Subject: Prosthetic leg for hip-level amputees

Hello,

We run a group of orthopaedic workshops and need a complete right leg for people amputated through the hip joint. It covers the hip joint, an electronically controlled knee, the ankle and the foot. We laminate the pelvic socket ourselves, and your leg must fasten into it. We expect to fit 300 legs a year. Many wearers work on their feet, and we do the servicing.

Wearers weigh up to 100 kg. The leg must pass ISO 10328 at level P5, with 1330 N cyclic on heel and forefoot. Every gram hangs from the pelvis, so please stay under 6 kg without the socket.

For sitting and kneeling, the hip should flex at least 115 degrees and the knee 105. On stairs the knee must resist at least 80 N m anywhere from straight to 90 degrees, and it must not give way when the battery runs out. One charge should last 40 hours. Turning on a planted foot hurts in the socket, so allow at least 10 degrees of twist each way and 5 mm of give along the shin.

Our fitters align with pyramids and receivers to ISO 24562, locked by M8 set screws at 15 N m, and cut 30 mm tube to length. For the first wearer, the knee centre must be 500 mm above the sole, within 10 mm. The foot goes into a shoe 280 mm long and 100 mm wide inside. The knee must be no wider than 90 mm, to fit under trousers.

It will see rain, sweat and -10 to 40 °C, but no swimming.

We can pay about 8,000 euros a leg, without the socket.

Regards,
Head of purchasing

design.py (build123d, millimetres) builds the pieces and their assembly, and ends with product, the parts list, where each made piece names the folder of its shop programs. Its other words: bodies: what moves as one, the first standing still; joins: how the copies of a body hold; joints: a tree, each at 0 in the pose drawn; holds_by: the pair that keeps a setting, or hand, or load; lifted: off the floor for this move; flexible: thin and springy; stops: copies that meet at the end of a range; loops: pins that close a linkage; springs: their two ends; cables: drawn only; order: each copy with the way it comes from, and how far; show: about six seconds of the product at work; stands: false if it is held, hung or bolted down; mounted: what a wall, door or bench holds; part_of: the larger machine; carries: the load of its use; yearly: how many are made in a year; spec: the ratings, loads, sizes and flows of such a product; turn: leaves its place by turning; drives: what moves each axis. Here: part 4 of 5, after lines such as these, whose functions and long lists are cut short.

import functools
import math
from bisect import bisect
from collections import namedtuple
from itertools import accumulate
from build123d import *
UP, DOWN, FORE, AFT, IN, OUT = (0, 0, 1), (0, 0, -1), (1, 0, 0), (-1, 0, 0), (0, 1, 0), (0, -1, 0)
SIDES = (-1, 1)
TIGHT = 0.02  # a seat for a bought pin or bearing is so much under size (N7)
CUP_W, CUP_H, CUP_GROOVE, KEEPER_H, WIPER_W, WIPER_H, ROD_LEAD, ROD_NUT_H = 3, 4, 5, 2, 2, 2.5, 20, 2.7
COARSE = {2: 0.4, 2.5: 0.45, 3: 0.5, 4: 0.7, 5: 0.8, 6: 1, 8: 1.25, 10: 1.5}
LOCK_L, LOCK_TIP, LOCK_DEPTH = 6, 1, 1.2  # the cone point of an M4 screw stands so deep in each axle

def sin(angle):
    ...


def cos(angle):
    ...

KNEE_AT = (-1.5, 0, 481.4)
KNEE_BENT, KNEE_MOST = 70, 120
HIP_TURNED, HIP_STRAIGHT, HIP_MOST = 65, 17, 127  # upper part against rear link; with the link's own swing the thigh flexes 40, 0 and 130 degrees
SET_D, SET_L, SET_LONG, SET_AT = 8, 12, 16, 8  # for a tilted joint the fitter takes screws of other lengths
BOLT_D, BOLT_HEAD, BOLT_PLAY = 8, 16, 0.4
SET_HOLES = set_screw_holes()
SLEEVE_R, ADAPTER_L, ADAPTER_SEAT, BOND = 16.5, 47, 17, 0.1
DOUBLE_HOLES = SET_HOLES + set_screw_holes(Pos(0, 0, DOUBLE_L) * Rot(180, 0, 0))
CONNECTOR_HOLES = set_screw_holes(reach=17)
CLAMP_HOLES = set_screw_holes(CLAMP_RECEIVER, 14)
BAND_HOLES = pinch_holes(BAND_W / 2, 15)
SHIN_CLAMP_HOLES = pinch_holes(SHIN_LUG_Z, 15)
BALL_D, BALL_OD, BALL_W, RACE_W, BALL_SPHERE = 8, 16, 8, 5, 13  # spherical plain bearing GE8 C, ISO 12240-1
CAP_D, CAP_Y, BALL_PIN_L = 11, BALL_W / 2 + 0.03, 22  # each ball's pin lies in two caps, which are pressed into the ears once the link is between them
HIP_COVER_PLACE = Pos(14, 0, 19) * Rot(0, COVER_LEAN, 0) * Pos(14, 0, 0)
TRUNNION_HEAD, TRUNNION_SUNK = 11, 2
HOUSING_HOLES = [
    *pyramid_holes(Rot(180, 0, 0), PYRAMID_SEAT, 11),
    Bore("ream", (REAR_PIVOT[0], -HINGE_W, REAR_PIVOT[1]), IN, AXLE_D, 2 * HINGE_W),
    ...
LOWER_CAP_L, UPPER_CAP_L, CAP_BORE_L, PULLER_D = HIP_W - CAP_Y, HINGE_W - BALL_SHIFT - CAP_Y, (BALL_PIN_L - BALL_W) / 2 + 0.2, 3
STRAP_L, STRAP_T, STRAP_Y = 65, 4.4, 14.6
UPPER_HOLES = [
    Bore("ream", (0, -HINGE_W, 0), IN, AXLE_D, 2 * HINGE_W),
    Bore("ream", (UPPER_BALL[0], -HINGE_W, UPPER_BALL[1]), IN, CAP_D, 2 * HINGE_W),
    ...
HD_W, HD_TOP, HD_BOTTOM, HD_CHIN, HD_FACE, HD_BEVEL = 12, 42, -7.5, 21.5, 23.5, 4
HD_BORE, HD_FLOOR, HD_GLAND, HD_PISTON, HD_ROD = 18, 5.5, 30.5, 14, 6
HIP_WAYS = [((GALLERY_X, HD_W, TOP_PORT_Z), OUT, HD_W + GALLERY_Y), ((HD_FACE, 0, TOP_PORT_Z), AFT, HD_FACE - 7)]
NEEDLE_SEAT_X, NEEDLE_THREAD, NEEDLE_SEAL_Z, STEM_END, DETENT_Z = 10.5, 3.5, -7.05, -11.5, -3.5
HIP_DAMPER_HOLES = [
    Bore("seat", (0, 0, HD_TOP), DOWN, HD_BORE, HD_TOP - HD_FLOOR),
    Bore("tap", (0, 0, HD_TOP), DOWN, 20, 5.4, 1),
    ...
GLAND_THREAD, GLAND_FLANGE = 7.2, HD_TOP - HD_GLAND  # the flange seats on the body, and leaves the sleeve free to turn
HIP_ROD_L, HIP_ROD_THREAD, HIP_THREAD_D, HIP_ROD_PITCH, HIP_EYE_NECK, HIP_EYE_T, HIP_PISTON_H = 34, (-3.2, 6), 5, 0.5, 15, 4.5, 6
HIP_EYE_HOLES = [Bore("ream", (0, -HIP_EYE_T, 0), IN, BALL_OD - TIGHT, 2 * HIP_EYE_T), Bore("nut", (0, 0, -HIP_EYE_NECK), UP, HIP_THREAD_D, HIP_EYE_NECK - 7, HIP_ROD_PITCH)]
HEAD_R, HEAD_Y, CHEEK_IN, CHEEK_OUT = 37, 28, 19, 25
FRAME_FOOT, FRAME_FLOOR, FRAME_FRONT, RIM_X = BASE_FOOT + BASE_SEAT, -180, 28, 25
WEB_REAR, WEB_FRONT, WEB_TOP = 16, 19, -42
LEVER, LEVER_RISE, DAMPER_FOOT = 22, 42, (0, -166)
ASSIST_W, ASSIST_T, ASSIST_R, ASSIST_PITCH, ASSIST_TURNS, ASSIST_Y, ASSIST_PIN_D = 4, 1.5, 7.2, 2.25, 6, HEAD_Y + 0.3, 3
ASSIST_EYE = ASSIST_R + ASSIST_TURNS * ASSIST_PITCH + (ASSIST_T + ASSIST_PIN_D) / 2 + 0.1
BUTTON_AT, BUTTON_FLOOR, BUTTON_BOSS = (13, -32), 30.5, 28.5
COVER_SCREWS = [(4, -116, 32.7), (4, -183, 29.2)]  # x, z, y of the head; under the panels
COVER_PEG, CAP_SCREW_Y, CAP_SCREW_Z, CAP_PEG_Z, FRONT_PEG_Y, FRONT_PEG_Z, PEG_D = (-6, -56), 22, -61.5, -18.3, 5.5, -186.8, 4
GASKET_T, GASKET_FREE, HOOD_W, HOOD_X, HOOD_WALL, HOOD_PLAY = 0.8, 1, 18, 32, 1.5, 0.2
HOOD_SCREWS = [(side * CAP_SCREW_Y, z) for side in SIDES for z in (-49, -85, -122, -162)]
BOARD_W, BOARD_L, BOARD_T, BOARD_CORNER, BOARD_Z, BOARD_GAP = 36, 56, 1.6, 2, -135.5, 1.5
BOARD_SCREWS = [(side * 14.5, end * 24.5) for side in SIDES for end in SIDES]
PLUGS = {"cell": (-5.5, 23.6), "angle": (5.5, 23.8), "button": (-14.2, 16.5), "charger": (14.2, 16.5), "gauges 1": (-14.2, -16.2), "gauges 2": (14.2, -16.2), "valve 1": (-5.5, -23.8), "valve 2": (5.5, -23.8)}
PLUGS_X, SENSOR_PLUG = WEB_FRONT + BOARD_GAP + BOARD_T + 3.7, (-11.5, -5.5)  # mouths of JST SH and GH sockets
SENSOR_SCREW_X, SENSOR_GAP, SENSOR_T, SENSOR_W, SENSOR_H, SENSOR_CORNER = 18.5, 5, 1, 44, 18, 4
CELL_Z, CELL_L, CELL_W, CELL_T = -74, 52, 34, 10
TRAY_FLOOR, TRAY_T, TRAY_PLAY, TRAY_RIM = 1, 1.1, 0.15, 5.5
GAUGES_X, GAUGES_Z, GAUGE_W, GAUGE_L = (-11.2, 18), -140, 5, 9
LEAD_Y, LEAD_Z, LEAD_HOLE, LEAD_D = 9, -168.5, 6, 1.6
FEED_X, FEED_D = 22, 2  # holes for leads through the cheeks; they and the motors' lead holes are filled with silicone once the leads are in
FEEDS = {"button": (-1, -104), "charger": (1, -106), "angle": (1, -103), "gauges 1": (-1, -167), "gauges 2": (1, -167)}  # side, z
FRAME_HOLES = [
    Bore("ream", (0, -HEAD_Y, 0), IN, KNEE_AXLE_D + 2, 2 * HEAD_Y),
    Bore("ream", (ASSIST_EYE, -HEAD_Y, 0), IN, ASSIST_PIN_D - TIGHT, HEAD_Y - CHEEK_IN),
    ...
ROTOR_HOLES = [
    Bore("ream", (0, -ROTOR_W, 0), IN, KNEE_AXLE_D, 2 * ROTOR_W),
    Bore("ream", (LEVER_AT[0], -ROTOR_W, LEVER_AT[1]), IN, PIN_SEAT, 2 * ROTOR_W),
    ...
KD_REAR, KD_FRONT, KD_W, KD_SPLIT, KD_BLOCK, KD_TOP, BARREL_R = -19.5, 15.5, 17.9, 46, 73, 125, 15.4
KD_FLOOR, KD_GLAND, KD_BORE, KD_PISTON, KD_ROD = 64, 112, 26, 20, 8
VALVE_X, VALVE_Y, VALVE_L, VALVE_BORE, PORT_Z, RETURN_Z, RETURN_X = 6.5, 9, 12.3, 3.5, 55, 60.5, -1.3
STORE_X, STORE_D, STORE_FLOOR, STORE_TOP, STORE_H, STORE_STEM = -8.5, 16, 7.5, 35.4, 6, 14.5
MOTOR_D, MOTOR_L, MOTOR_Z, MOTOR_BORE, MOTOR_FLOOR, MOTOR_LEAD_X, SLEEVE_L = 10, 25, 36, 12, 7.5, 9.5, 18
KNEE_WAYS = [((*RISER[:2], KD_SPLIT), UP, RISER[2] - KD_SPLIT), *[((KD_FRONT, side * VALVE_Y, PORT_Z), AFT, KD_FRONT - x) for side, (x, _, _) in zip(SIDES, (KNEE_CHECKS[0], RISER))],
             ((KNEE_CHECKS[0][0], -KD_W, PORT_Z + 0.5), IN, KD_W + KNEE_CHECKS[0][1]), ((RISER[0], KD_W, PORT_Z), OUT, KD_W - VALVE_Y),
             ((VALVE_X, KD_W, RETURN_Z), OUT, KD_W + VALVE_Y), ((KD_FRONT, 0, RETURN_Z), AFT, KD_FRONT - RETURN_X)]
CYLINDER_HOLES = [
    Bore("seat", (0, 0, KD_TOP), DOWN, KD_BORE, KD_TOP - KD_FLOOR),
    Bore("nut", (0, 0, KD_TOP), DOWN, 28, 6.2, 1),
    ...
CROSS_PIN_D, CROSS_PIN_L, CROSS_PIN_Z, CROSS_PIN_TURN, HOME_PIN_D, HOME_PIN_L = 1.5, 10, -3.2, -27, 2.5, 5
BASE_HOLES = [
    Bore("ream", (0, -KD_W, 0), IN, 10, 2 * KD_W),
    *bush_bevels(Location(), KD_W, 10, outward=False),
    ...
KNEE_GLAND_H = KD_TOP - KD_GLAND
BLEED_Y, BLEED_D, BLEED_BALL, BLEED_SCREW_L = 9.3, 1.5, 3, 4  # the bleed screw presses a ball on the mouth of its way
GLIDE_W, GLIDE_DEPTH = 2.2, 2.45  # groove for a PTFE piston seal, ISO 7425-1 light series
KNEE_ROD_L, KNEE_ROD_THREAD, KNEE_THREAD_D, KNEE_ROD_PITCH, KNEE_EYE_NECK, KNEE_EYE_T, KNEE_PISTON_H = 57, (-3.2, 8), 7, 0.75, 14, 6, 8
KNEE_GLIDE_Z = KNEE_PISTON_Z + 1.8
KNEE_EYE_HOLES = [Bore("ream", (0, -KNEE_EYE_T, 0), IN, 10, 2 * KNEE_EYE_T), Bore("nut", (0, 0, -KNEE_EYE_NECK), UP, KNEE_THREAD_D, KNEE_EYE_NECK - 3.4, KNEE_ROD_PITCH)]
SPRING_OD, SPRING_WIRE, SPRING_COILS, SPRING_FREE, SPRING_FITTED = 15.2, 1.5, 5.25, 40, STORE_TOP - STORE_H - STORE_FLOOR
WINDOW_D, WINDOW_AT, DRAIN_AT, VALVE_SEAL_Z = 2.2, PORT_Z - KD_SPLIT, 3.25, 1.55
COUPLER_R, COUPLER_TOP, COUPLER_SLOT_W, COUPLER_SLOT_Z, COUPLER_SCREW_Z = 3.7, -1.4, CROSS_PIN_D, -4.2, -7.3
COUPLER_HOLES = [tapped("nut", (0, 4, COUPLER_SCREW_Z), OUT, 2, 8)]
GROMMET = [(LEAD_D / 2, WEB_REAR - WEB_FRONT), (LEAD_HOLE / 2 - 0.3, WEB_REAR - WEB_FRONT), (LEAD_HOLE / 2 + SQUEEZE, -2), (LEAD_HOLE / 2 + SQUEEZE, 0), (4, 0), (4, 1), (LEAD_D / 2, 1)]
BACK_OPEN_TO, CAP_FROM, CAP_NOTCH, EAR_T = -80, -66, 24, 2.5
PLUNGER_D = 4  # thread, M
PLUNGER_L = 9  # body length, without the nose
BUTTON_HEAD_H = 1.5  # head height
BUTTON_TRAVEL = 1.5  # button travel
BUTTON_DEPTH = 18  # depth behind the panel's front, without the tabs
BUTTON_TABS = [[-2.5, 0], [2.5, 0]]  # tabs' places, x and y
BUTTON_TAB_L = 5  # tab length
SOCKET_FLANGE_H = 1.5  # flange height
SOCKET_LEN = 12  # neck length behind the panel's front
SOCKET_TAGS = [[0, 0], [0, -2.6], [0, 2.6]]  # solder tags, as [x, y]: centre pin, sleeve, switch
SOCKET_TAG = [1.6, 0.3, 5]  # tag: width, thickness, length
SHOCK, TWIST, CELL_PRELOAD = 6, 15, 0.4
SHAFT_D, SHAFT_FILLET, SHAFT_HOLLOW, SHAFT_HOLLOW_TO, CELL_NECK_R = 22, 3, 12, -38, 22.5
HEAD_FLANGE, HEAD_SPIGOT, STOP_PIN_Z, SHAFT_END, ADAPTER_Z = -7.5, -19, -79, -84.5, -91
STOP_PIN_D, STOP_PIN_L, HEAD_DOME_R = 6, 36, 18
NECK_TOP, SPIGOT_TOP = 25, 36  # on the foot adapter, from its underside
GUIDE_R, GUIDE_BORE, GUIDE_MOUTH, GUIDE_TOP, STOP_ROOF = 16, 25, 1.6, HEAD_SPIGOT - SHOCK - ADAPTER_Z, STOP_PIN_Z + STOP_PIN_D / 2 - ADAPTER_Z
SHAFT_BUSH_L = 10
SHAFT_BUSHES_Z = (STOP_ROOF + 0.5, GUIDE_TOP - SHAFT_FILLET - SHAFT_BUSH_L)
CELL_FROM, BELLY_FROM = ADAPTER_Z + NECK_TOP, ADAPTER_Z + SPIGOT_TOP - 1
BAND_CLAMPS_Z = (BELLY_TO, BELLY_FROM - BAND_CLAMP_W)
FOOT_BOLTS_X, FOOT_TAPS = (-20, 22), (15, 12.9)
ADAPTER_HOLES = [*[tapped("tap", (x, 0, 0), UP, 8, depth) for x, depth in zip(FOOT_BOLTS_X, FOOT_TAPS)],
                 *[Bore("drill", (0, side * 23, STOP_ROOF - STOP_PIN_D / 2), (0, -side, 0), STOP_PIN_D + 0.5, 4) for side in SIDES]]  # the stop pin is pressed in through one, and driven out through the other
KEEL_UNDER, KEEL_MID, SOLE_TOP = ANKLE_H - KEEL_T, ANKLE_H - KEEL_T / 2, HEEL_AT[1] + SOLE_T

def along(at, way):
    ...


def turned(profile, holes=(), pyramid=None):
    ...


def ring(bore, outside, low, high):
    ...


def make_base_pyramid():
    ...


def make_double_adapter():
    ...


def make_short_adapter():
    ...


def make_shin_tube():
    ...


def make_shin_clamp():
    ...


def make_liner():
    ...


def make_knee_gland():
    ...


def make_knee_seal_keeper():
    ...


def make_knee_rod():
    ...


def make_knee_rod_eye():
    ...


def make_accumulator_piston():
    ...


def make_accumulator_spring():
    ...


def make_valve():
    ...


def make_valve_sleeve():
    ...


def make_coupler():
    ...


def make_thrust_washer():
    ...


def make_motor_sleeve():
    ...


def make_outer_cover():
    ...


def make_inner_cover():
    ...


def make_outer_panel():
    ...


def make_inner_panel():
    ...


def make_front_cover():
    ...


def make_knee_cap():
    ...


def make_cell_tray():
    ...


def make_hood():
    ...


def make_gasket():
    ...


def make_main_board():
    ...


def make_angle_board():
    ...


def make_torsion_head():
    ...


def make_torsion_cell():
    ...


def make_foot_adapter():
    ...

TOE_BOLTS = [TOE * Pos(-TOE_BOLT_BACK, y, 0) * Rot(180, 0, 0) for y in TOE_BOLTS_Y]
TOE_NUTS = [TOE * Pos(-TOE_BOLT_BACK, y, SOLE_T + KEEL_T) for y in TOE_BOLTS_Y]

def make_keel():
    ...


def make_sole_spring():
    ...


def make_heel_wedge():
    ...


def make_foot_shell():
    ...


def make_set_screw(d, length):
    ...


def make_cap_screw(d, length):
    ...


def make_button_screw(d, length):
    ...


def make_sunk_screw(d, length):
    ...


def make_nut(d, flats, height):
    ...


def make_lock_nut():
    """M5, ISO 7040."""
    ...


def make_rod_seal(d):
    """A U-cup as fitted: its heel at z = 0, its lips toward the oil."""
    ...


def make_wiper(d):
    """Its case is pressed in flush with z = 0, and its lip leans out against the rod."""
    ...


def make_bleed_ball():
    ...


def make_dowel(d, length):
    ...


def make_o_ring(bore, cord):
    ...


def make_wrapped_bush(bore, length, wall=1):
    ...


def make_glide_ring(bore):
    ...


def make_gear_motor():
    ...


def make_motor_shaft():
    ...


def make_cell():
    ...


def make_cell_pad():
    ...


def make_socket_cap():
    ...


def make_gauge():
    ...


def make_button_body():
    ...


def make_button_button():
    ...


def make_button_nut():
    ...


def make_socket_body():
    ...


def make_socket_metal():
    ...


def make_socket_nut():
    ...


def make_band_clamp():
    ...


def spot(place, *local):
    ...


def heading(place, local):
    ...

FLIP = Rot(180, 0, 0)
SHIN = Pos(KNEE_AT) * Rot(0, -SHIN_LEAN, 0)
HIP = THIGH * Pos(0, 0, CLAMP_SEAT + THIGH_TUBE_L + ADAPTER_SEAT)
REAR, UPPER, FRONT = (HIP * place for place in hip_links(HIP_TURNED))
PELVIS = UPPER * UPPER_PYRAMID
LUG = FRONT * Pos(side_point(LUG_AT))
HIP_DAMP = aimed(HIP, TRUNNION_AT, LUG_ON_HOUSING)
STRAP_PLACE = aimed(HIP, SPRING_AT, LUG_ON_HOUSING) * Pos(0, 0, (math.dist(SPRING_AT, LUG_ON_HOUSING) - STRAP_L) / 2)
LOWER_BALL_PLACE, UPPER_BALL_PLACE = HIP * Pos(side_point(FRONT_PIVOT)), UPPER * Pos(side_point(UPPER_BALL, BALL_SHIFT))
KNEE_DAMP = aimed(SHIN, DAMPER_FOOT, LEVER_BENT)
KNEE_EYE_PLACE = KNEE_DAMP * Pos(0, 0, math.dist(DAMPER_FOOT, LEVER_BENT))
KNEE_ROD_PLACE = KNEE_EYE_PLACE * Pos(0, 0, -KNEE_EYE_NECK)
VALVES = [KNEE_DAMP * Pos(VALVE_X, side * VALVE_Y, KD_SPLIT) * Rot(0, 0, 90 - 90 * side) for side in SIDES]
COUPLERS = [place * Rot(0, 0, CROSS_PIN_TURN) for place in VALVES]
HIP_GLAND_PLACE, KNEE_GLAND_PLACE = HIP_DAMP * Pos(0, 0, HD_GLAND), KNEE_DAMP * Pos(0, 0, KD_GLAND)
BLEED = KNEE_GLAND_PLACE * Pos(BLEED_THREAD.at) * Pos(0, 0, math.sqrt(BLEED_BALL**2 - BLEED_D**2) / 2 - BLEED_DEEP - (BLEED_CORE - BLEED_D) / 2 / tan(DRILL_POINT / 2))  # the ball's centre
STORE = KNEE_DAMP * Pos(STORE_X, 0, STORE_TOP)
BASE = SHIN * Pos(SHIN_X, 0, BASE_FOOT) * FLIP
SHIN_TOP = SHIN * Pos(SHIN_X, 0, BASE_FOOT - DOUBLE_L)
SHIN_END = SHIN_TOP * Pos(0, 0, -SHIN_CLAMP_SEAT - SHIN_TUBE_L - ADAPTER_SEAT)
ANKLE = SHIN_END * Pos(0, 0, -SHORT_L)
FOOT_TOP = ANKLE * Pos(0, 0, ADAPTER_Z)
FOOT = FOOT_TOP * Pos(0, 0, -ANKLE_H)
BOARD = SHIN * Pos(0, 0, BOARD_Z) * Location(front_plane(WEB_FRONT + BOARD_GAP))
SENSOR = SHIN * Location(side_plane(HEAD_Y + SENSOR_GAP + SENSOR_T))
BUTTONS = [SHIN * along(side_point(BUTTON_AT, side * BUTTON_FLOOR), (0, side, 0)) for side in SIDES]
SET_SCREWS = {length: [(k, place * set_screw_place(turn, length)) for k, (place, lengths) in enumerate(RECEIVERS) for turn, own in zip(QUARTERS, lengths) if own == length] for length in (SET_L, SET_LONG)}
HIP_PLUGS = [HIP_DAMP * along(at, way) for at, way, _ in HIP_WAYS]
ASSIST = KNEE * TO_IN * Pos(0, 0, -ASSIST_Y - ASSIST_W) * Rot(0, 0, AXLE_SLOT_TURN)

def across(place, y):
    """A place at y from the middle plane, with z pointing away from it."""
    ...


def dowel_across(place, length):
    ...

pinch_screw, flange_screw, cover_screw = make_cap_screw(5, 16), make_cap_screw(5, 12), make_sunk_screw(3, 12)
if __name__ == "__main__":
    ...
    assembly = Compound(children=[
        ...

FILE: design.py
        KNEE_DAMP * Pos(0, 0, KD_FLOOR) * make_liner(),  # Liner-1
        KNEE_GLAND_PLACE * make_knee_gland(),  # Knee gland-1
        KNEE_DAMP * Pos(0, 0, KD_GLAND + 2.7) * make_o_ring(22.4, 2),  # Knee gland seal-1
        KNEE_GLAND_PLACE * Pos(0, 0, KEEPER_H + CUP_GROOVE) * Rot(180, 0, 0) * make_rod_seal(KD_ROD),  # Knee rod seal-1
        KNEE_GLAND_PLACE * make_knee_seal_keeper(),  # Knee seal keeper-1
        KNEE_GLAND_PLACE * Pos(0, 0, KNEE_GLAND_H) * make_wiper(KD_ROD),  # Knee wiper-1
        BLEED * make_bleed_ball(),  # Bleed ball-1
        BLEED * Pos(0, 0, BLEED_BALL / 2 + BLEED_SCREW_L) * make_set_screw(4, BLEED_SCREW_L),  # Bleed screw-1
        KNEE_ROD_PLACE * make_knee_rod(),  # Knee rod-1
        KNEE_ROD_PLACE * Pos(0, 0, KNEE_GLIDE_Z) * make_glide_ring(KD_PISTON),  # Piston seal-1
        KNEE_ROD_PLACE * Pos(0, 0, -ROD_NUT_H) * make_nut(KNEE_THREAD_D, 10, ROD_NUT_H),  # Knee rod nut-1
        KNEE_EYE_PLACE * make_knee_rod_eye(),  # Knee rod eye-1
        dowel_across(KNEE_EYE_PLACE, 12) * make_wrapped_bush(8, 12),  # Eye bush-1
        STORE * make_accumulator_piston(),  # Accumulator piston-1
        STORE * Pos(0, 0, -3.5) * make_o_ring(13.3, 1.5),  # Accumulator seal-1
        KNEE_DAMP * Pos(STORE_X, 0, STORE_FLOOR) * make_accumulator_spring(),  # Accumulator spring-1
        *[place * make_valve_sleeve() for place in VALVES],  # Valve sleeve
        *[place * make_valve() for place in VALVES],  # Valve
        *[place * Pos(0, 0, VALVE_SEAL_Z) * make_o_ring(4.2, 1) for place in VALVES],  # Valve seal
        *[place * make_thrust_washer() for place in VALVES],  # Thrust washer
        *[place * along((-CROSS_PIN_L / 2, 0, CROSS_PIN_Z), FORE) * make_dowel(CROSS_PIN_D + TIGHT, CROSS_PIN_L) for place in COUPLERS],  # Cross pin
        *[place * along((0, KD_W - VALVE_Y, CROSS_PIN_Z), OUT) * make_dowel(HOME_PIN_D, HOME_PIN_L) for place in VALVES],  # Home pin
        *[place * make_coupler() for place in COUPLERS],  # Coupler
        *[place * along((0, 3.7, COUPLER_SCREW_Z), IN) * make_set_screw(2, 3) for place in COUPLERS],  # Coupler screw
        *[place * Pos(0, 0, MOTOR_Z - KD_SPLIT) * make_gear_motor() for place in VALVES],  # Valve motor
        *[place * Pos(0, 0, MOTOR_Z - KD_SPLIT) * make_motor_shaft() for place in COUPLERS],  # Motor shaft
        *[place * Pos(0, 0, MOTOR_Z - SLEEVE_L - KD_SPLIT) * make_motor_sleeve() for place in VALVES],  # Motor sleeve
        *[SHIN * along((WEB_FRONT, side * LEAD_Y, LEAD_Z), FORE) * turned(GROMMET) for side in SIDES],  # Grommet
        BOARD * make_main_board(),  # Main board-1
        *[BOARD * Pos(x, y, 0) * ring(2.7, 5, -BOARD_GAP, 0) for x, y in BOARD_SCREWS],  # Board spacer
        *[BOARD * Pos(x, y, BOARD_T) * make_button_screw(2.5, 6) for x, y in BOARD_SCREWS],  # Board screw
        SENSOR * make_angle_board(),  # Angle board-1
        *[SENSOR * Pos(side * SENSOR_SCREW_X, 0, SENSOR_T) * ring(2.7, 5, 0, SENSOR_GAP) for side in SIDES],  # Sensor spacer
        *[SENSOR * Pos(side * SENSOR_SCREW_X, 0, 0) * FLIP * make_button_screw(2.5, 12) for side in SIDES],  # Sensor screw
        SHIN * Pos(WEB_FRONT, 0, CELL_Z) * make_cell_tray(),  # Cell tray-1
        SHIN * Pos(WEB_FRONT + TRAY_FLOOR, 0, CELL_Z) * make_cell(),  # Cell-1
        SHIN * Pos(HOOD_X, 0, CELL_Z) * make_cell_pad(),  # Cell pad-1
        SHIN * make_gasket(),  # Gasket-1
        SHIN * make_hood(),  # Hood-1
        *[SHIN * along((FRAME_FRONT, y, z), FORE) * make_button_screw(2.5, 8) for y, z in HOOD_SCREWS],  # Hood screw
        *[across(SHIN * Pos(x, 0, GAUGES_Z), side * CHEEK_OUT) * make_gauge() for side in SIDES for x in GAUGES_X],  # Load gauge
        SHIN * make_outer_cover(),  # Outer cover-1
        SHIN * make_inner_cover(),  # Inner cover-1
        SHIN * make_outer_panel(),  # Outer panel-1
        SHIN * make_inner_panel(),  # Inner panel-1
        SHIN * make_front_cover(),  # Front cover-1
        SHIN * make_knee_cap(),  # Knee cap-1
        *[across(SHIN * Pos(x, 0, z), side * y) * cover_screw for side in SIDES for x, z, y in COVER_SCREWS],  # Cover screw
        *[SHIN * along((FRAME_FRONT + EAR_T + 5.5, side * CAP_SCREW_Y, CAP_SCREW_Z), FORE) * make_cap_screw(3, 20) for side in SIDES],  # Cap screw
        BUTTONS[0] * make_button_body(),  # Power button-1
        BUTTONS[0] * make_button_button(),  # Button cap-1
        BUTTONS[0] * make_button_nut(),  # Button nut-1
        BUTTONS[1] * make_socket_body(),  # Charging socket-1
        BUTTONS[1] * make_socket_metal(),  # Socket contacts-1
        BUTTONS[1] * make_socket_nut(),  # Socket nut-1
        BUTTONS[1] * Pos(0, 0, SOCKET_FLANGE_H) * make_socket_cap(),  # Socket cap-1
        BASE * make_base_pyramid(),  # Base pyramid-1
        BASE * make_double_adapter(),  # Double adapter-1
        SHIN_TOP * make_shin_clamp(),  # Shin clamp-1
        SHIN_END * Pos(0, 0, ADAPTER_SEAT) * make_shin_tube(),  # Shin tube-1
        ANKLE * make_short_adapter(),  # Short adapter-1
        ANKLE * make_torsion_head(),  # Torsion head-1
        dowel_across(ANKLE * Pos(0, 0, STOP_PIN_Z), STOP_PIN_L) * make_dowel(STOP_PIN_D, STOP_PIN_L),  # Stop pin-1
        ANKLE * make_torsion_cell(),  # Torsion cell-1
        *[ANKLE * Pos(0, 0, z) * Rot(0, 0, -70) * make_band_clamp() for z in BAND_CLAMPS_Z],  # Band clamp
        FOOT_TOP * make_foot_adapter(),  # Foot adapter-1
        *[FOOT_TOP * Pos(0, 0, z) * make_wrapped_bush(SHAFT_D, SHAFT_BUSH_L, (GUIDE_BORE - SHAFT_D) / 2) for z in SHAFT_BUSHES_Z],  # Shaft bush
        FOOT * make_keel(),  # Keel-1
        FOOT * Pos(FOOT_BOLTS_X[0], 0, KEEL_UNDER) * FLIP * make_button_screw(8, 16),  # Heel bolt-1
        FOOT * Pos(FOOT_BOLTS_X[1], 0, KEEL_UNDER) * FLIP * make_button_screw(8, 16),  # Keel bolt-1
        FOOT * make_sole_spring(),  # Sole spring-1
        *[FOOT * place * make_sunk_screw(5, 20) for place in TOE_BOLTS],  # Toe bolt
        *[FOOT * place * make_lock_nut() for place in TOE_NUTS],  # Toe nut
        FOOT * make_heel_wedge(),  # Heel wedge-1
        FOOT * make_foot_shell(),  # Foot shell-1
    ])


# ---------------------------------------------------------------- the product
def made(name, material, finish, holes=(), *threads):
    inner = [{"male": False, "d": h.d, "pitch": h.pitch, "from": h.at, "to": spot(along(h.at, h.way), 0, 0, h.depth)} for h in holes if h.pitch]
    return {name: {"folder": name.lower().replace(" ", "_"), "material": material, "finish": finish, **({"threads": inner + list(threads)} if inner or threads else {})}}


def thread(male, d, pitch, z_from, z_to):
    return {"male": male, "d": d, "pitch": pitch, "from": (0, 0, z_from), "to": (0, 0, z_to)}


def unit(bought, material, finish, grams, *threads):
    return {"bought": bought, "material": material, "finish": finish, "grams": grams, **({"threads": list(threads)} if threads else {})}


def hard_pin(d, length):
    return unit(f"hardened and ground dowel pin ISO 8734 {d} m6 x {length}", "bearing steel", "steel", round(math.pi / 4 * d * d * length * 7.85e-3, 1))


def seal(size):
    return {"bought": f"ORING {size}", "material": "rubber NBR", "finish": "black rubber"}


def glide_ring(bore, grams):
    return unit(f"piston seal {bore} x {bore - 2 * GLIDE_DEPTH:g} x {GLIDE_W}, PTFE glide ring on an O-ring, 400 bar", "rubber NBR under a PTFE ring", "#6b5a45 plastic", grams)


def pyramid_bolt(length):
    return unit(f"countersunk socket screw DIN 7991 M8 x {length}, 10.9", "alloy steel 10.9", "zinc steel", round(0.34 * length + 2.5, 1), thread(True, BOLT_D, COARSE[BOLT_D], -4.4, -length))


def rod_seal(d, grams):
    return unit(f"hydraulic rod seal {d} x {d + 2 * CUP_W} x {CUP_H}, polyurethane u-cup, 400 bar", "polyurethane 93 shore a", "blue", grams)


def wiper(d, grams):
    return unit(f"rod wiper seal {d} x {d + 2 * WIPER_W} x {WIPER_H}, in a steel case", "rubber NBR", "black rubber", grams)


def insert(name, grams):
    return unit(f"insert {name}", "stainless steel 304", "stainless steel", grams)


def copies(name, *numbers):
    return [f"{name}-{n}" for n in numbers or (1,)]


def ones(*names):
    return [f"{name}-1" for name in names]


def pairs(*names):
    return [copy for name in names for copy in copies(name, 1, 2)]


def screws_of(*receivers):
    return [(f"{name}-{n + 1}", place) for name, length in (("Set screw", SET_L), ("Long set screw", SET_LONG)) for n, (k, place) in enumerate(SET_SCREWS[length]) if k in receivers]


def put(names, place=None, way=UP, travel=30):
    return {"put": [names] if isinstance(names, str) else names, **({"from": heading(place, way), "travel": travel} if place else {})}


def from_sides(name, place, travel, first=1):
    return [put(f"{name}-{first + k}", place, (0, side, 0), travel) for k, side in enumerate(SIDES)]


def stretched_on(name):
    return {"put": [name], "in_place": "opened"}


def rod_seals(joint, place):
    """The gland then goes on its rod over a thimble that covers the thread."""
    return [put(f"{joint} rod seal-1", place, DOWN, 10), put(f"{joint} seal keeper-1", place, DOWN, 5), put(f"{joint} wiper-1", place, UP, 5)]


def tighten(receiver):
    return [put(name, place, UP, 20) for name, place in screws_of(receiver)]


def group(name, *steps):
    return {"group": name, "steps": list(steps)}


def lead(d, *points):
    """A cable through points (body, place, local point, local direction)."""
    return {"d": d, "finish": "black rubber", "through": [[body, spot(place, *at), heading(place, way)] for body, place, at, way in points]}


def knee_to(turn):
    """A move of the knee, with the accumulator's piston making room for the rod."""
    length = lambda bent: math.dist(DAMPER_FOOT, (-LEVER * cos(LEVER_RISE - bent), LEVER * sin(LEVER_RISE - bent)))
    return {"knee": turn, "accumulator": round((length(KNEE_BENT + turn) - length(KNEE_BENT)) * (KD_ROD / STORE_D) ** 2, 1)}


def in_knee(*points):
    return [("shin", SHIN, at, way) for at, way in points]


def plugged(name, y=0, z=0):
    """The end of a lead in its socket on the main board."""
    return (PLUGS_X, PLUGS[name][0] + y, BOARD_Z + PLUGS[name][1] + z), AFT

def fed_in(name, wire=0):
    """A lead's way down a cheek, through its hole into the bay, and to its socket."""
    (side, z), (y, socket_z) = FEEDS[name], PLUGS[name]
    way = math.copysign(1, BOARD_Z + socket_z - z)
    x = FEED_X + wire
    return [((x, side * (CHEEK_OUT + 2.8), z + 5), DOWN), ((x, side * (CHEEK_OUT - 0.5), z), (0, -side, 0)), ((x, side * (CHEEK_IN - 0.5), z), (0, -side, 0)),
            ((PLUGS_X + 3.6, y + wire, BOARD_Z + socket_z - 4 * way), (0, 0, way)), plugged(name, wire)]


ALUMINIUM, STAINLESS = "aluminium 7075-T6", "stainless steel 303"
TEMPERED = "alloy steel 42CrMo4"  # the bar is sold quenched and tempered, 30 HRC
HARDENED = "stainless steel 420"
GREY, BLACK, MATT = "#b4b1b2 paint", "#141414 paint", "#25282b paint"
BUSH = "mild steel strip with sintered bronze and PTFE lining"
BALL_JOINT, VALVE_MOTOR = "spherical plain bearing GE8 C, 8 x 16 x 8, PTFE lined", "planetary gear motor 10 mm, coreless, 3 V, 36:1, 0.025 N m at 200 rpm, stall 0.06 N m at 0.9 A, with sine and cosine Hall sensors on its output"
BALL_PLUNGER = "ball plunger M4 x 9, slot, steel, 4 to 9 N"
BUTTON, SOCKET = "panel push button 12 mm, momentary, flush, 2 A", "DC barrel socket, panel 3.5 x 1.35, M8, 12 V 1 A"
HIP_INSERTS, KNEE_PLUG_COPIES = ones("Hip relief valve", "Hip refill valve", "Hip check valve"), [f"Small plug-{len(HIP_WAYS) + n + 1}" for n in range(len(KNEE_WAYS))]

product = {
    "name": "Hip-level prosthetic leg",
    "yearly": 300,
    "pieces": {
        **made("Socket plate", ALUMINIUM, "aluminium", SET_HOLES),
        **made("Upper part", ALUMINIUM, GREY, UPPER_HOLES),
        **made("Pyramid", HARDENED, "stainless steel"),
        **made("Rear axle", HARDENED, "stainless steel"),
        **made("Bumper", "TPU", "black rubber"),
        **made("Rear link", ALUMINIUM, GREY),
        **made("Front link", ALUMINIUM, GREY),
        **made("Upper cap", STAINLESS, "stainless steel", (), thread(False, PULLER_D, COARSE[PULLER_D], CAP_BORE_L, UPPER_CAP_L)),
        **made("Lower cap", STAINLESS, "stainless steel", (), thread(False, PULLER_D, COARSE[PULLER_D], CAP_BORE_L, LOWER_CAP_L)),
        **made("Rod pin", STAINLESS, "stainless steel"),
        **made("Hip spring", "TPU", "black rubber"),
        **made("Hip housing", ALUMINIUM, GREY, HOUSING_HOLES),
        **made("Hip cover", "PA12", GREY),
        **made("Trunnion", STAINLESS, "stainless steel", (), thread(True, 8, 1, -TRUNNION_SUNK - 1.6, -11.9)),
        **made("Hip damper body", ALUMINIUM, "aluminium", HIP_DAMPER_HOLES),
        **made("Hip sleeve", "phosphor bronze", "bronze"),
        **made("Hip gland", "phosphor bronze", "bronze", (), thread(True, 20, 1, GLAND_THREAD, GLAND_FLANGE - 0.9)),
        **made("Hip seal keeper", "brass C360", "brass"),
        **made("Throttle needle", STAINLESS, "stainless steel", (), thread(True, 5, 0.5, -NEEDLE_THREAD, 0)),
        **made("Hip rod", TEMPERED, "chrome", (), thread(True, HIP_THREAD_D, HIP_ROD_PITCH, *HIP_ROD_THREAD)),
        **made("Hip rod eye", STAINLESS, "stainless steel", HIP_EYE_HOLES),
        **made("Tube adapter", HARDENED, "stainless steel", SET_HOLES),
        **made("Thigh tube", ALUMINIUM, "aluminium"),
        **made("Angled clamp", HARDENED, "stainless steel", CLAMP_HOLES),
        **made("Clamp band", TEMPERED, BLACK, BAND_HOLES),
        **made("Knee pyramid", HARDENED, "stainless steel"),
        **made("Dome connector", HARDENED, "#6d6f7a paint", CONNECTOR_HOLES),
        **made("Knee rotor", ALUMINIUM, "#55575c paint", ROTOR_HOLES),
        **made("Knee axle", HARDENED, "stainless steel"),
        **made("Magnet carrier", "brass C360", "brass"),
        **made("Lever pin", HARDENED, "stainless steel"),
        **made("Damper pin", HARDENED, "stainless steel"),
        **made("Knee frame", ALUMINIUM, "aluminium", FRAME_HOLES),
        **made("Damper base", ALUMINIUM, "aluminium", BASE_HOLES),
        **made("Knee cylinder", ALUMINIUM, "aluminium", CYLINDER_HOLES),
        **made("Liner", "phosphor bronze", "bronze"),
        **made("Knee gland", "phosphor bronze", "bronze", (), thread(True, 28, 1, 7.2, KNEE_GLAND_H)),
        **made("Knee seal keeper", "brass C360", "brass"),
        **made("Knee rod", TEMPERED, "chrome", (), thread(True, KNEE_THREAD_D, KNEE_ROD_PITCH, *KNEE_ROD_THREAD)),
        **made("Knee rod eye", STAINLESS, "stainless steel", KNEE_EYE_HOLES),
        **made("Accumulator piston", "acetal (POM)", "white plastic"),
        **made("Accumulator spring", "spring steel", "steel"),
        **made("Valve", HARDENED, "stainless steel"),
        **made("Valve sleeve", HARDENED, "stainless steel"),
        **made("Thrust washer", "phosphor bronze", "bronze"),
        **made("Coupler", "brass C360", "brass", COUPLER_HOLES),
        **made("Motor sleeve", "TPU", "black rubber"),
        **made("Cell tray", "PA12", "white plastic"),
        **made("Hood", "PA12", MATT),
        **made("Gasket", "silicone", "black rubber"),
        **made("Main board", "FR4", "green"),
        **made("Angle board", "FR4", "green"),
        **made("Outer cover", "PC-ABS", "#25282b plastic"),
        **made("Inner cover", "PC-ABS", "#25282b plastic"),
        **made("Outer panel", "PA12", "#0b0c0b paint"),
        **made("Inner panel", "PA12", "#0b0c0b paint"),
        **made("Front cover", "PA12", MATT),
        **made("Knee cap", "PA12", "#1b1c1d paint"),
        **made("Base pyramid", HARDENED, "stainless steel"),
        **made("Double adapter", HARDENED, "stainless steel", DOUBLE_HOLES),
        **made("Shin clamp", HARDENED, "stainless steel", SHIN_CLAMP_HOLES),
        **made("Shin tube", ALUMINIUM, "aluminium"),
        **made("Short adapter", HARDENED, "stainless steel", SET_HOLES),
        **made("Torsion head", TEMPERED, "nickel"),
        **made("Torsion cell", "rubber NR", "black rubber"),  # 75 Shore A: about 300 N a mm, and 7 N m at the stops
        **made("Foot adapter", ALUMINIUM, BLACK, ADAPTER_HOLES),
        **made("Keel", "alloy steel 42CrMo4", BLACK),  # bent from annealed plate, then hardened to 46 HRC
        **made("Sole spring", ALUMINIUM, BLACK),
        **made("Heel wedge", "foam", "black foam"),  # microcellular polyurethane, 0.55 g/cm3
        **made("Foot shell", "silicone", "#d9926f plastic"),
        "Set screw": {"bought": "ISO4026 M8x12", "finish": "stainless steel"},  # 15 N m
        "Long set screw": {"bought": "ISO4026 M8x16", "finish": "stainless steel"},
        "Pyramid bolt": pyramid_bolt(25),  # 30 N m
        "Rotor bolt": {"bought": "ISO4762 M5x12 12.9 zinc flake", "finish": "zinc steel"},  # 10 N m, like the next
        "Base bolt": {"bought": "ISO4762 M5x12 12.9 zinc flake", "finish": "zinc steel"},
        "Lock screw": unit("set screw with cone point ISO 4027 M4 x 6", "alloy steel", "blackened steel", 0.4, thread(True, 4, COARSE[4], 0, 1.5 - LOCK_L)),
        "Rod nut": {"bought": "ISO4035 M5x0.5", "finish": "stainless steel"},
        "Knee rod nut": unit("thin hexagon nut M7 x 0.75, 10 across flats", "stainless steel 304", "stainless steel", 1, thread(False, KNEE_THREAD_D, KNEE_ROD_PITCH, 0, ROD_NUT_H)),
        "Ball plunger": unit(BALL_PLUNGER, "mild steel", "blackened steel", 0.67, thread(True, PLUNGER_D, COARSE[PLUNGER_D], -PLUNGER_L, 0)),
        "Plunger ball": unit(BALL_PLUNGER, "hardened steel", "hardened steel", 0.064),
        "Window plug": {"bought": "ISO4026 M6x5"},
        "Filling plug": {"bought": "ISO4026 M10x6"},
        "Filling screw": {"bought": "ISO4026 M5x4"},
        "Bleed screw": {"bought": "ISO4026 M4x4"},
        "Bleed ball": {"bought": "BALL 3"},
        "Coupler screw": {"bought": "ISO4026 M2x3"},
        "Hip cover screw": {"bought": "ISO10642 M3x8", "finish": "stainless steel"},
        "Cover screw": {"bought": "ISO10642 M3x12"},
        "Cap screw": {"bought": "ISO4762 M3x20", "finish": "stainless steel"},
        "Cylinder screw": {"bought": "ISO4762 M4x35 12.9"},  # 4.5 N m, like the next
        "Base screw": {"bought": "ISO4762 M4x45 12.9"},
        "Hood screw": {"bought": "ISO7380 M2.5x8"},
        "Pinch screw": {"bought": "ISO4762 M5x16 12.9 zinc flake", "finish": "zinc steel"},  # 10 N m
        "Board screw": {"bought": "ISO7380 M2.5x6"},
        "Sensor screw": {"bought": "ISO7380 M2.5x12"},
        "Heel bolt": {"bought": "ISO7380 M8x16 10.9"},  # 25 N m, like the next
        "Keel bolt": {"bought": "ISO7380 M8x16 10.9"},
        "Toe bolt": {"bought": "ISO10642 M5x20"},
        "Toe nut": {"bought": "ISO7040 M5"},
        "Ball pin": hard_pin(BALL_D, BALL_PIN_L),
        "Spring pin": {"bought": "ISO2338 5x12"},
        "Stop pin": hard_pin(STOP_PIN_D, STOP_PIN_L),
        "Cylinder dowel": {"bought": "ISO2338 3x10"},
        "Assist pin": {"bought": "ISO2338 3x12"},
        "Home pin": {"bought": "ISO2338 2.5x5"},
        "Cross pin": unit("coiled spring pin ISO 8750 1.5 x 10", "spring steel", "steel", 0.1),
        "Assist spring": unit("flat spiral torsion spring 4 x 1.5, for a 12 mm slotted shaft, 7.5 N mm a degree, 2.1 N m", "spring steel", "blackened steel", 26),
        "Rod pin clip": {"bought": "DIN6799 7", "finish": "blackened steel"},
        "Axle circlip": {**unit("shaft circlip DIN 471 12 x 1, groove 11.5 x 1.1", "spring steel", "blackened steel", 0.5), "flexible": True},
        "Knee bush": unit("flanged composite bush 12 x 14 x 9, flange 20", BUSH, "tin-plated steel", 4),
        "Joint ball": unit(BALL_JOINT, "bearing steel", "chrome", 4),
        "Joint race": unit(BALL_JOINT, "bearing steel", "steel", 3),
        "Link bush": unit("flanged composite bush 10 x 12 x 7, flange 18", BUSH, "tin-plated steel", 3),
        "Damper bush": unit("flanged composite bush 8 x 10 x 9.5, flange 15", BUSH, "tin-plated steel", 2.8),
        "Trunnion bush": unit("wrapped composite bush 6 x 8 x 6", BUSH, "tin-plated steel", 1),
        "Eye bush": unit("wrapped composite bush 8 x 10 x 12", BUSH, "tin-plated steel", 2.6),
        "Shaft bush": unit("wrapped composite bush 22 x 25 x 10", BUSH, "tin-plated steel", 8.3),
        "Stem seal": seal("5.5x1.5"),
        "Sleeve seal": seal("16x1"),
        "Hip rod seal": rod_seal(HD_ROD, 0.33),
        "Hip wiper": wiper(HD_ROD, 0.3),
        "Hip gland seal": seal("15x1.5"),
        "Needle seal": seal("2.2x1"),
        "Face seal": seal("18x1"),
        "Knee gland seal": seal("22.4x2"),
        "Knee rod seal": rod_seal(KD_ROD, 0.4),
        "Knee wiper": wiper(KD_ROD, 0.4),
        "Piston seal": glide_ring(KD_PISTON, 0.5),
        "Accumulator seal": seal("13.3x1.5"),
        "Valve seal": seal("4.2x1"),
        "Hip check valve": insert("check valve 4 x 6, ball type, forward flow, 280 bar", 0.5),  # passes down, to the extension needle
        "Hip refill valve": insert("check valve 5.5 x 7.5, reverse flow, 3 l/min at 2 bar, 280 bar", 1),  # passes up, to the rod's side
        "Hip relief valve": insert("relief valve 5.5 x 13, forward flow, opens at 220 bar", 1.8),  # passes down, to the foam
        "Knee check valve": insert("check valve 5.5 x 7.5, forward flow, 3 l/min at 2 bar, 280 bar", 1),  # passes up, from the accumulator
        "Relief valve": insert("relief valve 5.5 x 13, reverse flow, opens at 200 bar", 1.8),  # passes down, to the accumulator
        "Filling valve": insert("check valve 4 x 6, ball type, forward flow, 280 bar", 0.5),  # passes inward
        "Gallery plug": unit("expander sealing plug 6 x 5, 350 bar", "stainless steel 304", "stainless steel", 1),
        "Large plug": unit("expander sealing plug 5 x 4, 350 bar", "stainless steel 304", "stainless steel", 0.6),
        "Small plug": unit("expander sealing plug 4 x 3, 350 bar", "stainless steel 304", "stainless steel", 0.3),
        "Compensator": unit("closed-cell NBR foam cord 8 x 16", "foam", "black foam", 0.2),
        "Valve motor": unit(VALVE_MOTOR, "steel", "steel", 11),
        "Motor shaft": unit(VALVE_MOTOR, "steel", "steel", 0.2),
        "Magnet": {"bought": "MAGNET 6x2.5"},  # magnetised across its diameter
        "Grommet": unit("rubber single-wire seal 1.6 x 6 x 3, flange 8", "rubber EPDM", "black rubber", 0.2),
        "Cell pad": unit("self-adhesive foam pad 25 x 40 x 3", "foam", "black foam", 0.5),
        "Socket cap": unit("rubber sealing cap for a 3.5 mm DC socket", "rubber EPDM", "black rubber", 0.2),
        "Board spacer": unit("nylon spacer sleeve 2.7 x 5 x 1.5", "PA6", "white plastic", 0.03),
        "Sensor spacer": unit("nylon spacer sleeve 2.7 x 5 x 5", "PA6", "white plastic", 0.08),
        "Cell": unit("lithium pouch cell 103450, 3.7 V, 2 Ah, 10 x 34 x 52, with protection board and thermistor", "cell in aluminium foil", "aluminium", 37),
        "Load gauge": unit("foil strain gauge half bridge 1000 ohm, one grid along and one across, 5 x 9, encapsulated, with leads", "polyimide", "#b5701c plastic", 0.2),
        "Power button": unit(BUTTON, "stainless steel 304", BLACK, 5, thread(True, 12, 0.75, 0, -12)),
        "Button cap": unit(BUTTON, "stainless steel 304", BLACK, 0.8),
        "Button nut": unit(BUTTON, "nickel brass", "nickel", 1.1, thread(False, 12, 0.75, -2, -5)),
        "Charging socket": unit(SOCKET, "pa6, glass-filled", "black plastic", 0.79, thread(True, 8, 0.75, -12, 0)),
        "Socket contacts": unit(SOCKET, "brass, nickel-plated", "nickel", 0.18),
        "Socket nut": unit(SOCKET, "brass, nickel-plated", "nickel", 0.62, thread(False, 8, 0.75, -3.9, -2.1)),
        "Band clamp": {**unit("stepless low-profile band clamp 45 x 7 x 0.6, open, with hooks", "stainless steel 304", "stainless steel", 5), "flexible": True},
    },
    "bodies": {
        "pelvis": [*ones("Socket plate", "Upper part", "Pyramid", "Pyramid bolt", "Rear axle", "Lock screw", "Bumper", "Joint ball", "Ball pin"), *copies("Upper cap", 1, 2), *(name for name, _ in screws_of(0))],
        "rear link": ["Rear link-1", *copies("Link bush", 1, 2, 3, 4)],
        "front link": [*ones("Front link", "Rod pin"), *copies("Joint race", 1, 2), "Joint ball-3", *copies("Rod pin clip", 1, 2)],
        "hip damper": [*ones("Hip damper body", "Hip sleeve", "Hip gland", "Hip gland seal", "Stem seal", "Sleeve seal", "Ball plunger", "Plunger ball", "Hip rod seal", "Window plug", "Filling plug", "Compensator"),
                       *ones("Hip seal keeper", "Hip wiper", "Large plug"), *HIP_INSERTS, *pairs("Gallery plug", "Trunnion bush", "Throttle needle", "Needle seal", "Small plug")],
        "hip rod": [*ones("Hip rod", "Rod nut", "Hip rod eye"), "Joint race-3"],
        "thigh": [*ones("Hip housing", "Knee pyramid", "Hip cover", "Tube adapter", "Thigh tube", "Angled clamp", "Clamp band", "Pinch screw", "Dome connector", "Knee rotor", "Knee axle", "Magnet carrier", "Magnet", "Axle circlip", "Lever pin"),
                  *copies("Rotor bolt", 1, 2, 3, 4), "Pyramid-2", *copies("Lock screw", 2, 3), "Pyramid bolt-2", "Rear axle-2", "Joint ball-2", "Ball pin-2", "Bumper-2", *(name for name, _ in screws_of(1, 2, 3)),
                  *pairs("Hip cover screw", "Trunnion", "Spring pin", "Hip spring", "Lower cap")],
        "shin": [*ones("Knee frame", "Damper pin", "Assist spring", "Assist pin", "Main board", "Angle board", "Cell tray", "Cell", "Cell pad", "Gasket", "Hood", "Outer cover", "Inner cover", "Outer panel", "Inner panel", "Front cover", "Knee cap",
                       "Power button", "Button nut", "Charging socket", "Socket contacts", "Socket nut", "Socket cap", "Base pyramid", "Double adapter", "Shin clamp", "Shin tube", "Short adapter", "Torsion head", "Stop pin", "Band clamp"),
                 "Tube adapter-2", "Pinch screw-2", *(name for name, _ in screws_of(4, 5, 6, 7)), *pairs("Knee bush", "Sensor spacer", "Sensor screw", "Cap screw", "Grommet"), *copies("Hood screw", *range(1, 9)),
                 *(copy for name in ("Base bolt", "Board spacer", "Board screw", "Cover screw", "Load gauge") for copy in copies(name, 1, 2, 3, 4))],
        "knee damper": [*ones("Damper base", "Knee cylinder", "Base screw", "Face seal", "Liner", "Knee gland", "Knee gland seal", "Accumulator spring", "Filling valve", "Filling screw"), *KNEE_PLUG_COPIES,
                        *ones("Knee rod seal", "Knee seal keeper", "Knee wiper", "Bleed ball", "Bleed screw"),
                        *pairs("Damper bush", "Cylinder screw", "Cylinder dowel", "Knee check valve", "Relief valve", "Valve sleeve", "Valve motor", "Motor sleeve", "Thrust washer", "Home pin")],
        "knee rod": ones("Knee rod", "Piston seal", "Knee rod nut", "Knee rod eye", "Eye bush"),
        "accumulator": ones("Accumulator piston", "Accumulator seal"),
        **{body: [f"{name}-{n}" for name in ("Valve", "Valve seal", "Cross pin", "Coupler", "Coupler screw", "Motor shaft")] for n, body in ((1, "flexion valve"), (2, "extension valve"))},
        "button": ["Button cap-1"],
        "foot": [*ones("Foot adapter", "Torsion cell", "Keel", "Heel bolt", "Keel bolt", "Sole spring", "Heel wedge", "Foot shell"), "Band clamp-2", *pairs("Shaft bush", "Toe bolt", "Toe nut")],
    },
    "joins": [
        ["Bumper-1", "Upper part-1", "glue"], ["Bumper-2", "Knee rotor-1", "glue"], ["Rod pin-1", "Front link-1", "press"],
        ["Joint race-3", "Hip rod eye-1", "press"], ["Lever pin-1", "Knee rotor-1", "press"], ["Damper pin-1", "Knee frame-1", "press"], ["Stop pin-1", "Torsion head-1", "press"], ["Assist pin-1", "Knee frame-1", "press"],
        ["Eye bush-1", "Knee rod eye-1", "press"], ["Filling valve-1", "Knee cylinder-1", "press"], ["Socket cap-1", "Charging socket-1", "press"],
        *[[f"{joint} {name}-1", f"{joint} gland-1", "press"] for joint in ("Hip", "Knee") for name in ("seal keeper", "wiper")],
        ["Magnet-1", "Magnet carrier-1", "glue"], ["Magnet carrier-1", "Knee axle-1", "glue"], ["Cell tray-1", "Knee frame-1", "glue"], ["Cell pad-1", "Hood-1", "glue"],
        *[[bush, "Rear link-1", "press"] for bush in copies("Link bush", 1, 2, 3, 4)],
        *[[gauge, "Knee frame-1", "glue"] for gauge in copies("Load gauge", 1, 2, 3, 4)],
        *[[f"{name}-{n}", f"{host}-1", "press"] for n in (1, 2) for name, host in (
            ("Joint race", "Front link"), ("Upper cap", "Upper part"), ("Lower cap", "Hip housing"), ("Spring pin", "Hip housing"), ("Trunnion bush", "Hip damper body"), ("Small plug", "Hip damper body"),
            ("Damper bush", "Damper base"), ("Motor sleeve", "Damper base"), ("Cylinder dowel", "Damper base"), ("Home pin", "Damper base"), ("Knee check valve", "Knee cylinder"),
            ("Relief valve", "Knee cylinder"), ("Valve sleeve", "Knee cylinder"), ("Gallery plug", "Hip damper body"), ("Knee bush", "Knee frame"), ("Grommet", "Knee frame"), ("Shaft bush", "Foot adapter"))],
        *[[f"{name}-{n}", f"{host}-{n}", "press"] for n in (1, 2) for name, host in (("Valve motor", "Motor sleeve"), ("Cross pin", "Valve"))],
        *[[name, "Hip damper body-1", "press"] for name in (*HIP_INSERTS, "Large plug-1")],
        *[[plug, "Knee cylinder-1", "press"] for plug in KNEE_PLUG_COPIES],
        ["Thigh tube-1", "Tube adapter-1", "glue"], ["Shin tube-1", "Tube adapter-2", "glue"],
        ["Clamp band-1", "Angled clamp-1", "clamp"], ["Angled clamp-1", "Thigh tube-1", "clamp"], ["Shin clamp-1", "Shin tube-1", "clamp"],
        ["Outer panel-1", "Outer cover-1", "glue"], ["Inner panel-1", "Inner cover-1", "glue"],  # adhesive tape, peeled off to reach the cover screws
        ["Band clamp-2", "Torsion cell-1", "clamp"], ["Foot shell-1", "Sole spring-1", "snap"],  # the soft shell is stretched over both ends of the spring
        ["Heel wedge-1", "Sole spring-1", "glue"],
    ],
    "joints": [
        {"name": "hip", "type": "hinge", "on": "pelvis", "moves": "rear link", "at": spot(UPPER, 0, 0, 0), "axis": heading(UPPER, OUT), "range": [HIP_STRAIGHT - HIP_TURNED, HIP_MOST - HIP_TURNED], "holds_by": "load", "lifted": True},
        {"name": "hip lower hinge", "type": "hinge", "on": "rear link", "moves": "thigh", "at": spot(REAR, 0, 0, 0), "axis": IN},
        {"name": "front link", "type": "ball", "on": "thigh", "moves": "front link", "at": spot(FRONT, 0, 0, 0), "axis": OUT},
        {"name": "hip damper", "type": "hinge", "on": "thigh", "moves": "hip damper", "at": spot(HIP_DAMP, 0, 0, 0), "axis": IN},
        {"name": "hip rod", "type": "slide", "on": "hip damper", "moves": "hip rod", "at": spot(HIP_DAMP, 0, 0, HD_TOP), "axis": heading(HIP_DAMP, UP)},
        {"name": "knee", "type": "hinge", "on": "thigh", "moves": "shin", "at": KNEE_AT, "axis": IN, "range": [-KNEE_BENT, KNEE_MOST - KNEE_BENT], "holds_by": "load", "lifted": True},  # it swings free; in stance the oil behind a shut valve holds it
        {"name": "knee damper", "type": "hinge", "on": "shin", "moves": "knee damper", "at": spot(KNEE_DAMP, 0, 0, 0), "axis": IN},
        {"name": "knee rod", "type": "slide", "on": "knee damper", "moves": "knee rod", "at": spot(KNEE_DAMP, 0, 0, KD_TOP), "axis": heading(KNEE_DAMP, UP)},
        {"name": "accumulator", "type": "slide", "on": "knee damper", "moves": "accumulator", "at": spot(STORE, 0, 0, 0), "axis": heading(STORE, UP), "range": [STORE_STEM - SPRING_FITTED, KD_SPLIT - STORE_TOP], "holds_by": "load"},
        *[{"name": name, "type": "hinge", "on": "knee damper", "moves": name, "at": spot(place, 0, 0, 0), "axis": heading(place, UP), "range": [0, 90]} for name, place in zip(("flexion valve", "extension valve"), VALVES)],
        {"name": "button", "type": "slide", "on": "shin", "moves": "button", "at": spot(BUTTONS[0], 0, 0, BUTTON_HEAD_H), "axis": IN, "range": [0, BUTTON_TRAVEL]},
        {"name": "ankle", "type": "turn-slide", "on": "shin", "moves": "foot", "at": spot(FOOT_TOP, 0, 0, SPIGOT_TOP), "axis": heading(ANKLE, UP), "range": {"slide": [0, SHOCK], "turn": [-TWIST, TWIST]}, "holds_by": "load", "lifted": True},
    ],
    "loops": [
        {"between": ["front link", "pelvis"], "type": "ball", "at": spot(UPPER_BALL_PLACE, 0, 0, 0), "axis": heading(UPPER, IN)},
        {"between": ["hip rod", "front link"], "type": "ball", "at": spot(LUG, 0, 0, 0), "axis": IN},
        {"between": ["knee rod", "thigh"], "at": spot(KNEE_EYE_PLACE, 0, 0, 0), "axis": IN},
    ],
    "stops": [
        {"joint": "hip", "at": HIP_STRAIGHT - HIP_TURNED, "between": ["Bumper-1", "Front link-1"]},
        {"joint": "hip", "at": HIP_MOST - HIP_TURNED, "between": ["Upper part-1", "Front link-1"]},
        {"joint": "knee", "at": -KNEE_BENT, "between": ["Bumper-2", "Knee frame-1"]},
        {"joint": "knee", "at": KNEE_MOST - KNEE_BENT, "between": ["Knee rotor-1", "Knee frame-1"]},
        {"joint": "accumulator", "at": STORE_STEM - SPRING_FITTED, "between": ["Accumulator piston-1", "Damper base-1"]},
        {"joint": "accumulator", "at": KD_SPLIT - STORE_TOP, "between": ["Accumulator piston-1", "Knee cylinder-1"]},
        *[{"joint": name, "at": 90, "between": [f"Cross pin-{n}", f"Home pin-{n}"]} for n, name in ((1, "flexion valve"), (2, "extension valve"))],
        {"joint": "ankle.slide", "at": 0, "between": ["Stop pin-1", "Foot adapter-1"]},
        {"joint": "ankle.slide", "at": SHOCK, "between": ["Torsion head-1", "Foot adapter-1"]},
        *[{"joint": "ankle.turn", "at": side * TWIST, "between": ["Stop pin-1", "Foot adapter-1"]} for side in SIDES],
    ],
    "springs": [
        *[{"copy": f"Hip spring-{n}", "from": ["thigh", spot(STRAP_PLACE, 0, side * STRAP_Y, 0)], "to": ["front link", spot(STRAP_PLACE, 0, side * STRAP_Y, STRAP_L)]} for n, side in zip((1, 2), SIDES)],
        {"copy": "Assist spring-1", "from": ["shin", spot(ASSIST, ASSIST_EYE, 0, ASSIST_W / 2)], "to": ["thigh", spot(ASSIST, -5, 0, ASSIST_W / 2)]},
        {"copy": "Torsion cell-1", "from": ["foot", spot(ANKLE, 0, 0, CELL_FROM)], "to": ["shin", spot(ANKLE, 0, 0, HEAD_FLANGE)]},
        {"copy": "Accumulator spring-1", "from": ["knee damper", spot(KNEE_DAMP, STORE_X, 0, STORE_FLOOR)], "to": ["accumulator", spot(STORE, 0, 0, -STORE_H)]},
    ],
    "drives": [{"joint": name, "by": [f"Valve motor-{n}", f"Motor shaft-{n}"], "rated": 0.025, "peak": 0.06, "speed": 1200, "brake": False} for n, name in ((1, "flexion valve"), (2, "extension valve"))],
    # Rails: 5 V 0.3 A from the charging socket to the charger, which bears 30 V and shuts off above 6.6; 3.7 V 2 A from the cell to the motor bridges and two regulators;
    # 3.3 V 20 mA to the processor and its radio, always on; 3.3 V 50 mA to the sensors, which the processor switches off when the button is held and while the cell charges.
    # Each valve motor (0.9 A at stall) has a bridge, and its Hall sensors two analogue inputs, through a six-core lead. All contacts go into their plugs after threading.
    # The angle board is on I2C through four cores; each cheek's gauges reach their converter through four cores; the button wakes the processor through two wires.
    # The cell has plus, thermistor and minus in a latching plug, and a 2 A fuse on the board; the charging socket has pin and sleeve, and a diode against a reversed plug.
    # There is no stop button: before the cell is empty the processor turns the flexion valve to high resistance, where its seal and gearing hold it.
    # If the cell's power fails at once, a 0.47 F capacitor gives four such strokes. The prosthetist zeroes the gauges and sets the knee by Bluetooth.
    "cables": [
        *[lead(LEAD_D, ("knee damper", KNEE_DAMP, (MOTOR_LEAD_X, side * VALVE_Y, MOTOR_Z - MOTOR_L), DOWN), ("knee damper", KNEE_DAMP, (MOTOR_LEAD_X, side * VALVE_Y, 3.5), DOWN),
               *in_knee(((WEB_REAR, side * LEAD_Y, LEAD_Z), FORE), ((WEB_FRONT + 4, side * LEAD_Y, LEAD_Z), FORE), ((PLUGS_X + 4.4, side * 7, LEAD_Z + 4.8), UP), plugged(f"valve {n}"))) for n, side in zip((1, 2), SIDES)],
        *[lead(1, *in_knee(((WEB_FRONT + 8, PLUGS["cell"][0] + pin, CELL_Z - CELL_L / 2), (0.4, 0, -0.9)), ((PLUGS_X + 4, PLUGS["cell"][0] + pin, BOARD_Z + PLUGS["cell"][1] + 4), DOWN), plugged("cell", pin))) for pin in (-1.25, 0, 1.25)],
        *[lead(0.9, ("shin", BUTTONS[0], (*tag, -BUTTON_DEPTH - BUTTON_TAB_L), DOWN),
               *in_knee(((21, -3 + pin, BUTTON_AT[1] - tag[0]), FORE), ((31 + pin, -12, -36), OUT), ((27 + pin, -27, -46), (-0.5, 0, -0.85)), ((FEED_X + pin, -27, -60), DOWN), *fed_in("button", pin))) for tag, pin in zip(BUTTON_TABS, (0.48, -0.48))],
        *[lead(0.9, ("shin", BUTTONS[1], (*tag, -SOCKET_LEN - SOCKET_TAG[2]), DOWN),
               *in_knee(((21, 7 + 2 * pin, BUTTON_AT[1]), FORE), ((31 + pin, 14, -36), IN), ((27 + pin, 27, -46), (-0.5, 0, -0.85)), ((FEED_X + 2 + pin, 27, -60), DOWN), ((FEED_X + 2.5 + pin, 27.5, -95), DOWN), *fed_in("charger", pin)))
          for tag, pin in zip(SOCKET_TAGS[::2], (-0.48, 0.48))],
        lead(1.4, *in_knee(((SENSOR_PLUG[0], HEAD_Y + SENSOR_GAP - 0.7, SENSOR_PLUG[1] - 3), DOWN), ((-6, 29.5, -26), (0.4, 0, -0.9)), ((0, 28.5, -42), (0.5, 0, -0.85)), ((18, 27, -62), (0.3, 0, -0.95)), *fed_in("angle"))),
        *[lead(1, *in_knee(((GAUGES_X[0], side * (CHEEK_OUT + 0.6), GAUGES_Z + GAUGE_L / 2), UP), ((sum(GAUGES_X) / 2, side * (CHEEK_OUT + 0.8), GAUGES_Z + 16), FORE), ((GAUGES_X[1], side * (CHEEK_OUT + 0.6), GAUGES_Z + GAUGE_L / 2), DOWN))) for side in SIDES],
        *[lead(1.2, *in_knee(((GAUGES_X[1], side * (CHEEK_OUT + 0.7), GAUGES_Z - GAUGE_L / 2), DOWN), *fed_in(f"gauges {n}"))) for n, side in zip((1, 2), SIDES)],
    ],
    "order": [
        group("sleeve", put("Hip sleeve-1"), stretched_on("Stem seal-1"), stretched_on("Sleeve seal-1")),
        group("hip gland", put("Hip gland-1"), *rod_seals("Hip", HIP_DAMP), stretched_on("Hip gland seal-1")),
        group("hip rod", put("Hip rod-1"), put("@hip gland", HIP_DAMP, UP, 30), put("Rod nut-1", HIP_DAMP, UP, 12), put("Hip rod eye-1", HIP_DAMP, UP, 10), put(["Joint race-3", "Joint ball-3"], HIP_DAMP, OUT, 12)),
        *[group(f"needle {n}", put(f"Throttle needle-{n}"), stretched_on(f"Needle seal-{n}")) for n in (1, 2)],
        group("hip damper", put("Hip damper body-1"), *from_sides("Trunnion bush", HIP_DAMP, 10), put(HIP_INSERTS, HIP_DAMP, UP, 30), put([*pairs("Gallery plug"), "Large plug-1"], HIP_DAMP, UP, 7),
              *[put(f"Small plug-{n + 1}", place, DOWN, 6) for n, place in enumerate(HIP_PLUGS)], put("@needle 1", HIP_DAMP, FORE, 15), put("@needle 2", HIP_DAMP, FORE, 15), put("Window plug-1", HIP_DAMP, FORE, 10),
              put("@sleeve", HIP_DAMP, UP, 56), put(ones("Ball plunger", "Plunger ball"), HIP_DAMP, AFT, 12), put("@hip rod", HIP_DAMP, UP, 35), put("Compensator-1", HIP_DAMP, IN, 25), put("Filling plug-1", HIP_DAMP, IN, 10)),
        group("front link", put("Front link-1"), *[put([f"Joint race-{n}", f"Joint ball-{n}"], FRONT, OUT, 20) for n in (1, 2)]),
        group("rear link", put("Rear link-1"), *[put(f"Link bush-{first + k}", place, (0, -side, 0), 9) for first, place in ((1, UPPER), (3, REAR)) for k, side in enumerate(SIDES)]),
        group("upper part", put("Upper part-1"), put("Bumper-1", UPPER, FORE, 40), put("Pyramid-1", PELVIS, UP, 12), put("Pyramid bolt-1", PELVIS, UP, 32)),
        group("hip", put("Hip housing-1"), put("Pyramid-2", HIP, DOWN, 12), put("Pyramid bolt-2", HIP, DOWN, 28), put("@hip damper", HIP, FORE, 50), *from_sides("Trunnion", HIP, 20),
              put(copies("Hip spring", 1, 2), STRAP_PLACE, UP, 90), *from_sides("Spring pin", HIP, 14), {"put": ["@front link"], "path": [heading(HIP, (-3.6, 0, 4.8)), heading(HIP, (-5, 0, 45))]}, put("Ball pin-2", HIP, OUT, 38), *from_sides("Lower cap", HIP, 22),
              put("Rod pin-1", LUG, IN, 48),
              *[put(f"Rod pin clip-{n}", across(LUG, side) * Rot(0, 0, 60 * side), AFT, 12) for n, side in zip((1, 2), SIDES)], put("@rear link", HIP, (-0.95, 0, 0.3), 40), put("Rear axle-2", HIP, OUT, 52), put("Lock screw-2", HIP, AFT, 20),
              put("@upper part", UPPER, AFT, 70), put("Rear axle-1", UPPER, OUT, 52), put("Lock screw-1", UPPER, AFT, 10), put("Ball pin-1", UPPER, OUT, 34), *from_sides("Upper cap", UPPER, 18),
              put("Hip cover-1", HIP * HIP_COVER_PLACE, FORE, 10), put(copies("Hip cover screw", 1, 2), HIP * HIP_COVER_PLACE, FORE, 12)),
        *[group(f"motor {n}", put(f"Motor sleeve-{n}"), put([f"Valve motor-{n}", f"Motor shaft-{n}"], place, UP, 28), put(f"Coupler-{n}", place, UP, 8), put(f"Coupler screw-{n}", place, IN, 6)) for n, place in enumerate(COUPLERS, 1)],
        *[group(f"valve {n}", put(f"Valve-{n}"), stretched_on(f"Valve seal-{n}"), put(f"Thrust washer-{n}", place, DOWN, 6), put(f"Cross pin-{n}", place, FORE, 8)) for n, place in enumerate(COUPLERS, 1)],
        group("accumulator", put("Accumulator piston-1"), stretched_on("Accumulator seal-1")),
        group("knee gland", put("Knee gland-1"), stretched_on("Knee gland seal-1"), *rod_seals("Knee", KNEE_DAMP), put("Bleed ball-1", KNEE_DAMP, UP, 9), put("Bleed screw-1", KNEE_DAMP, UP, 6)),
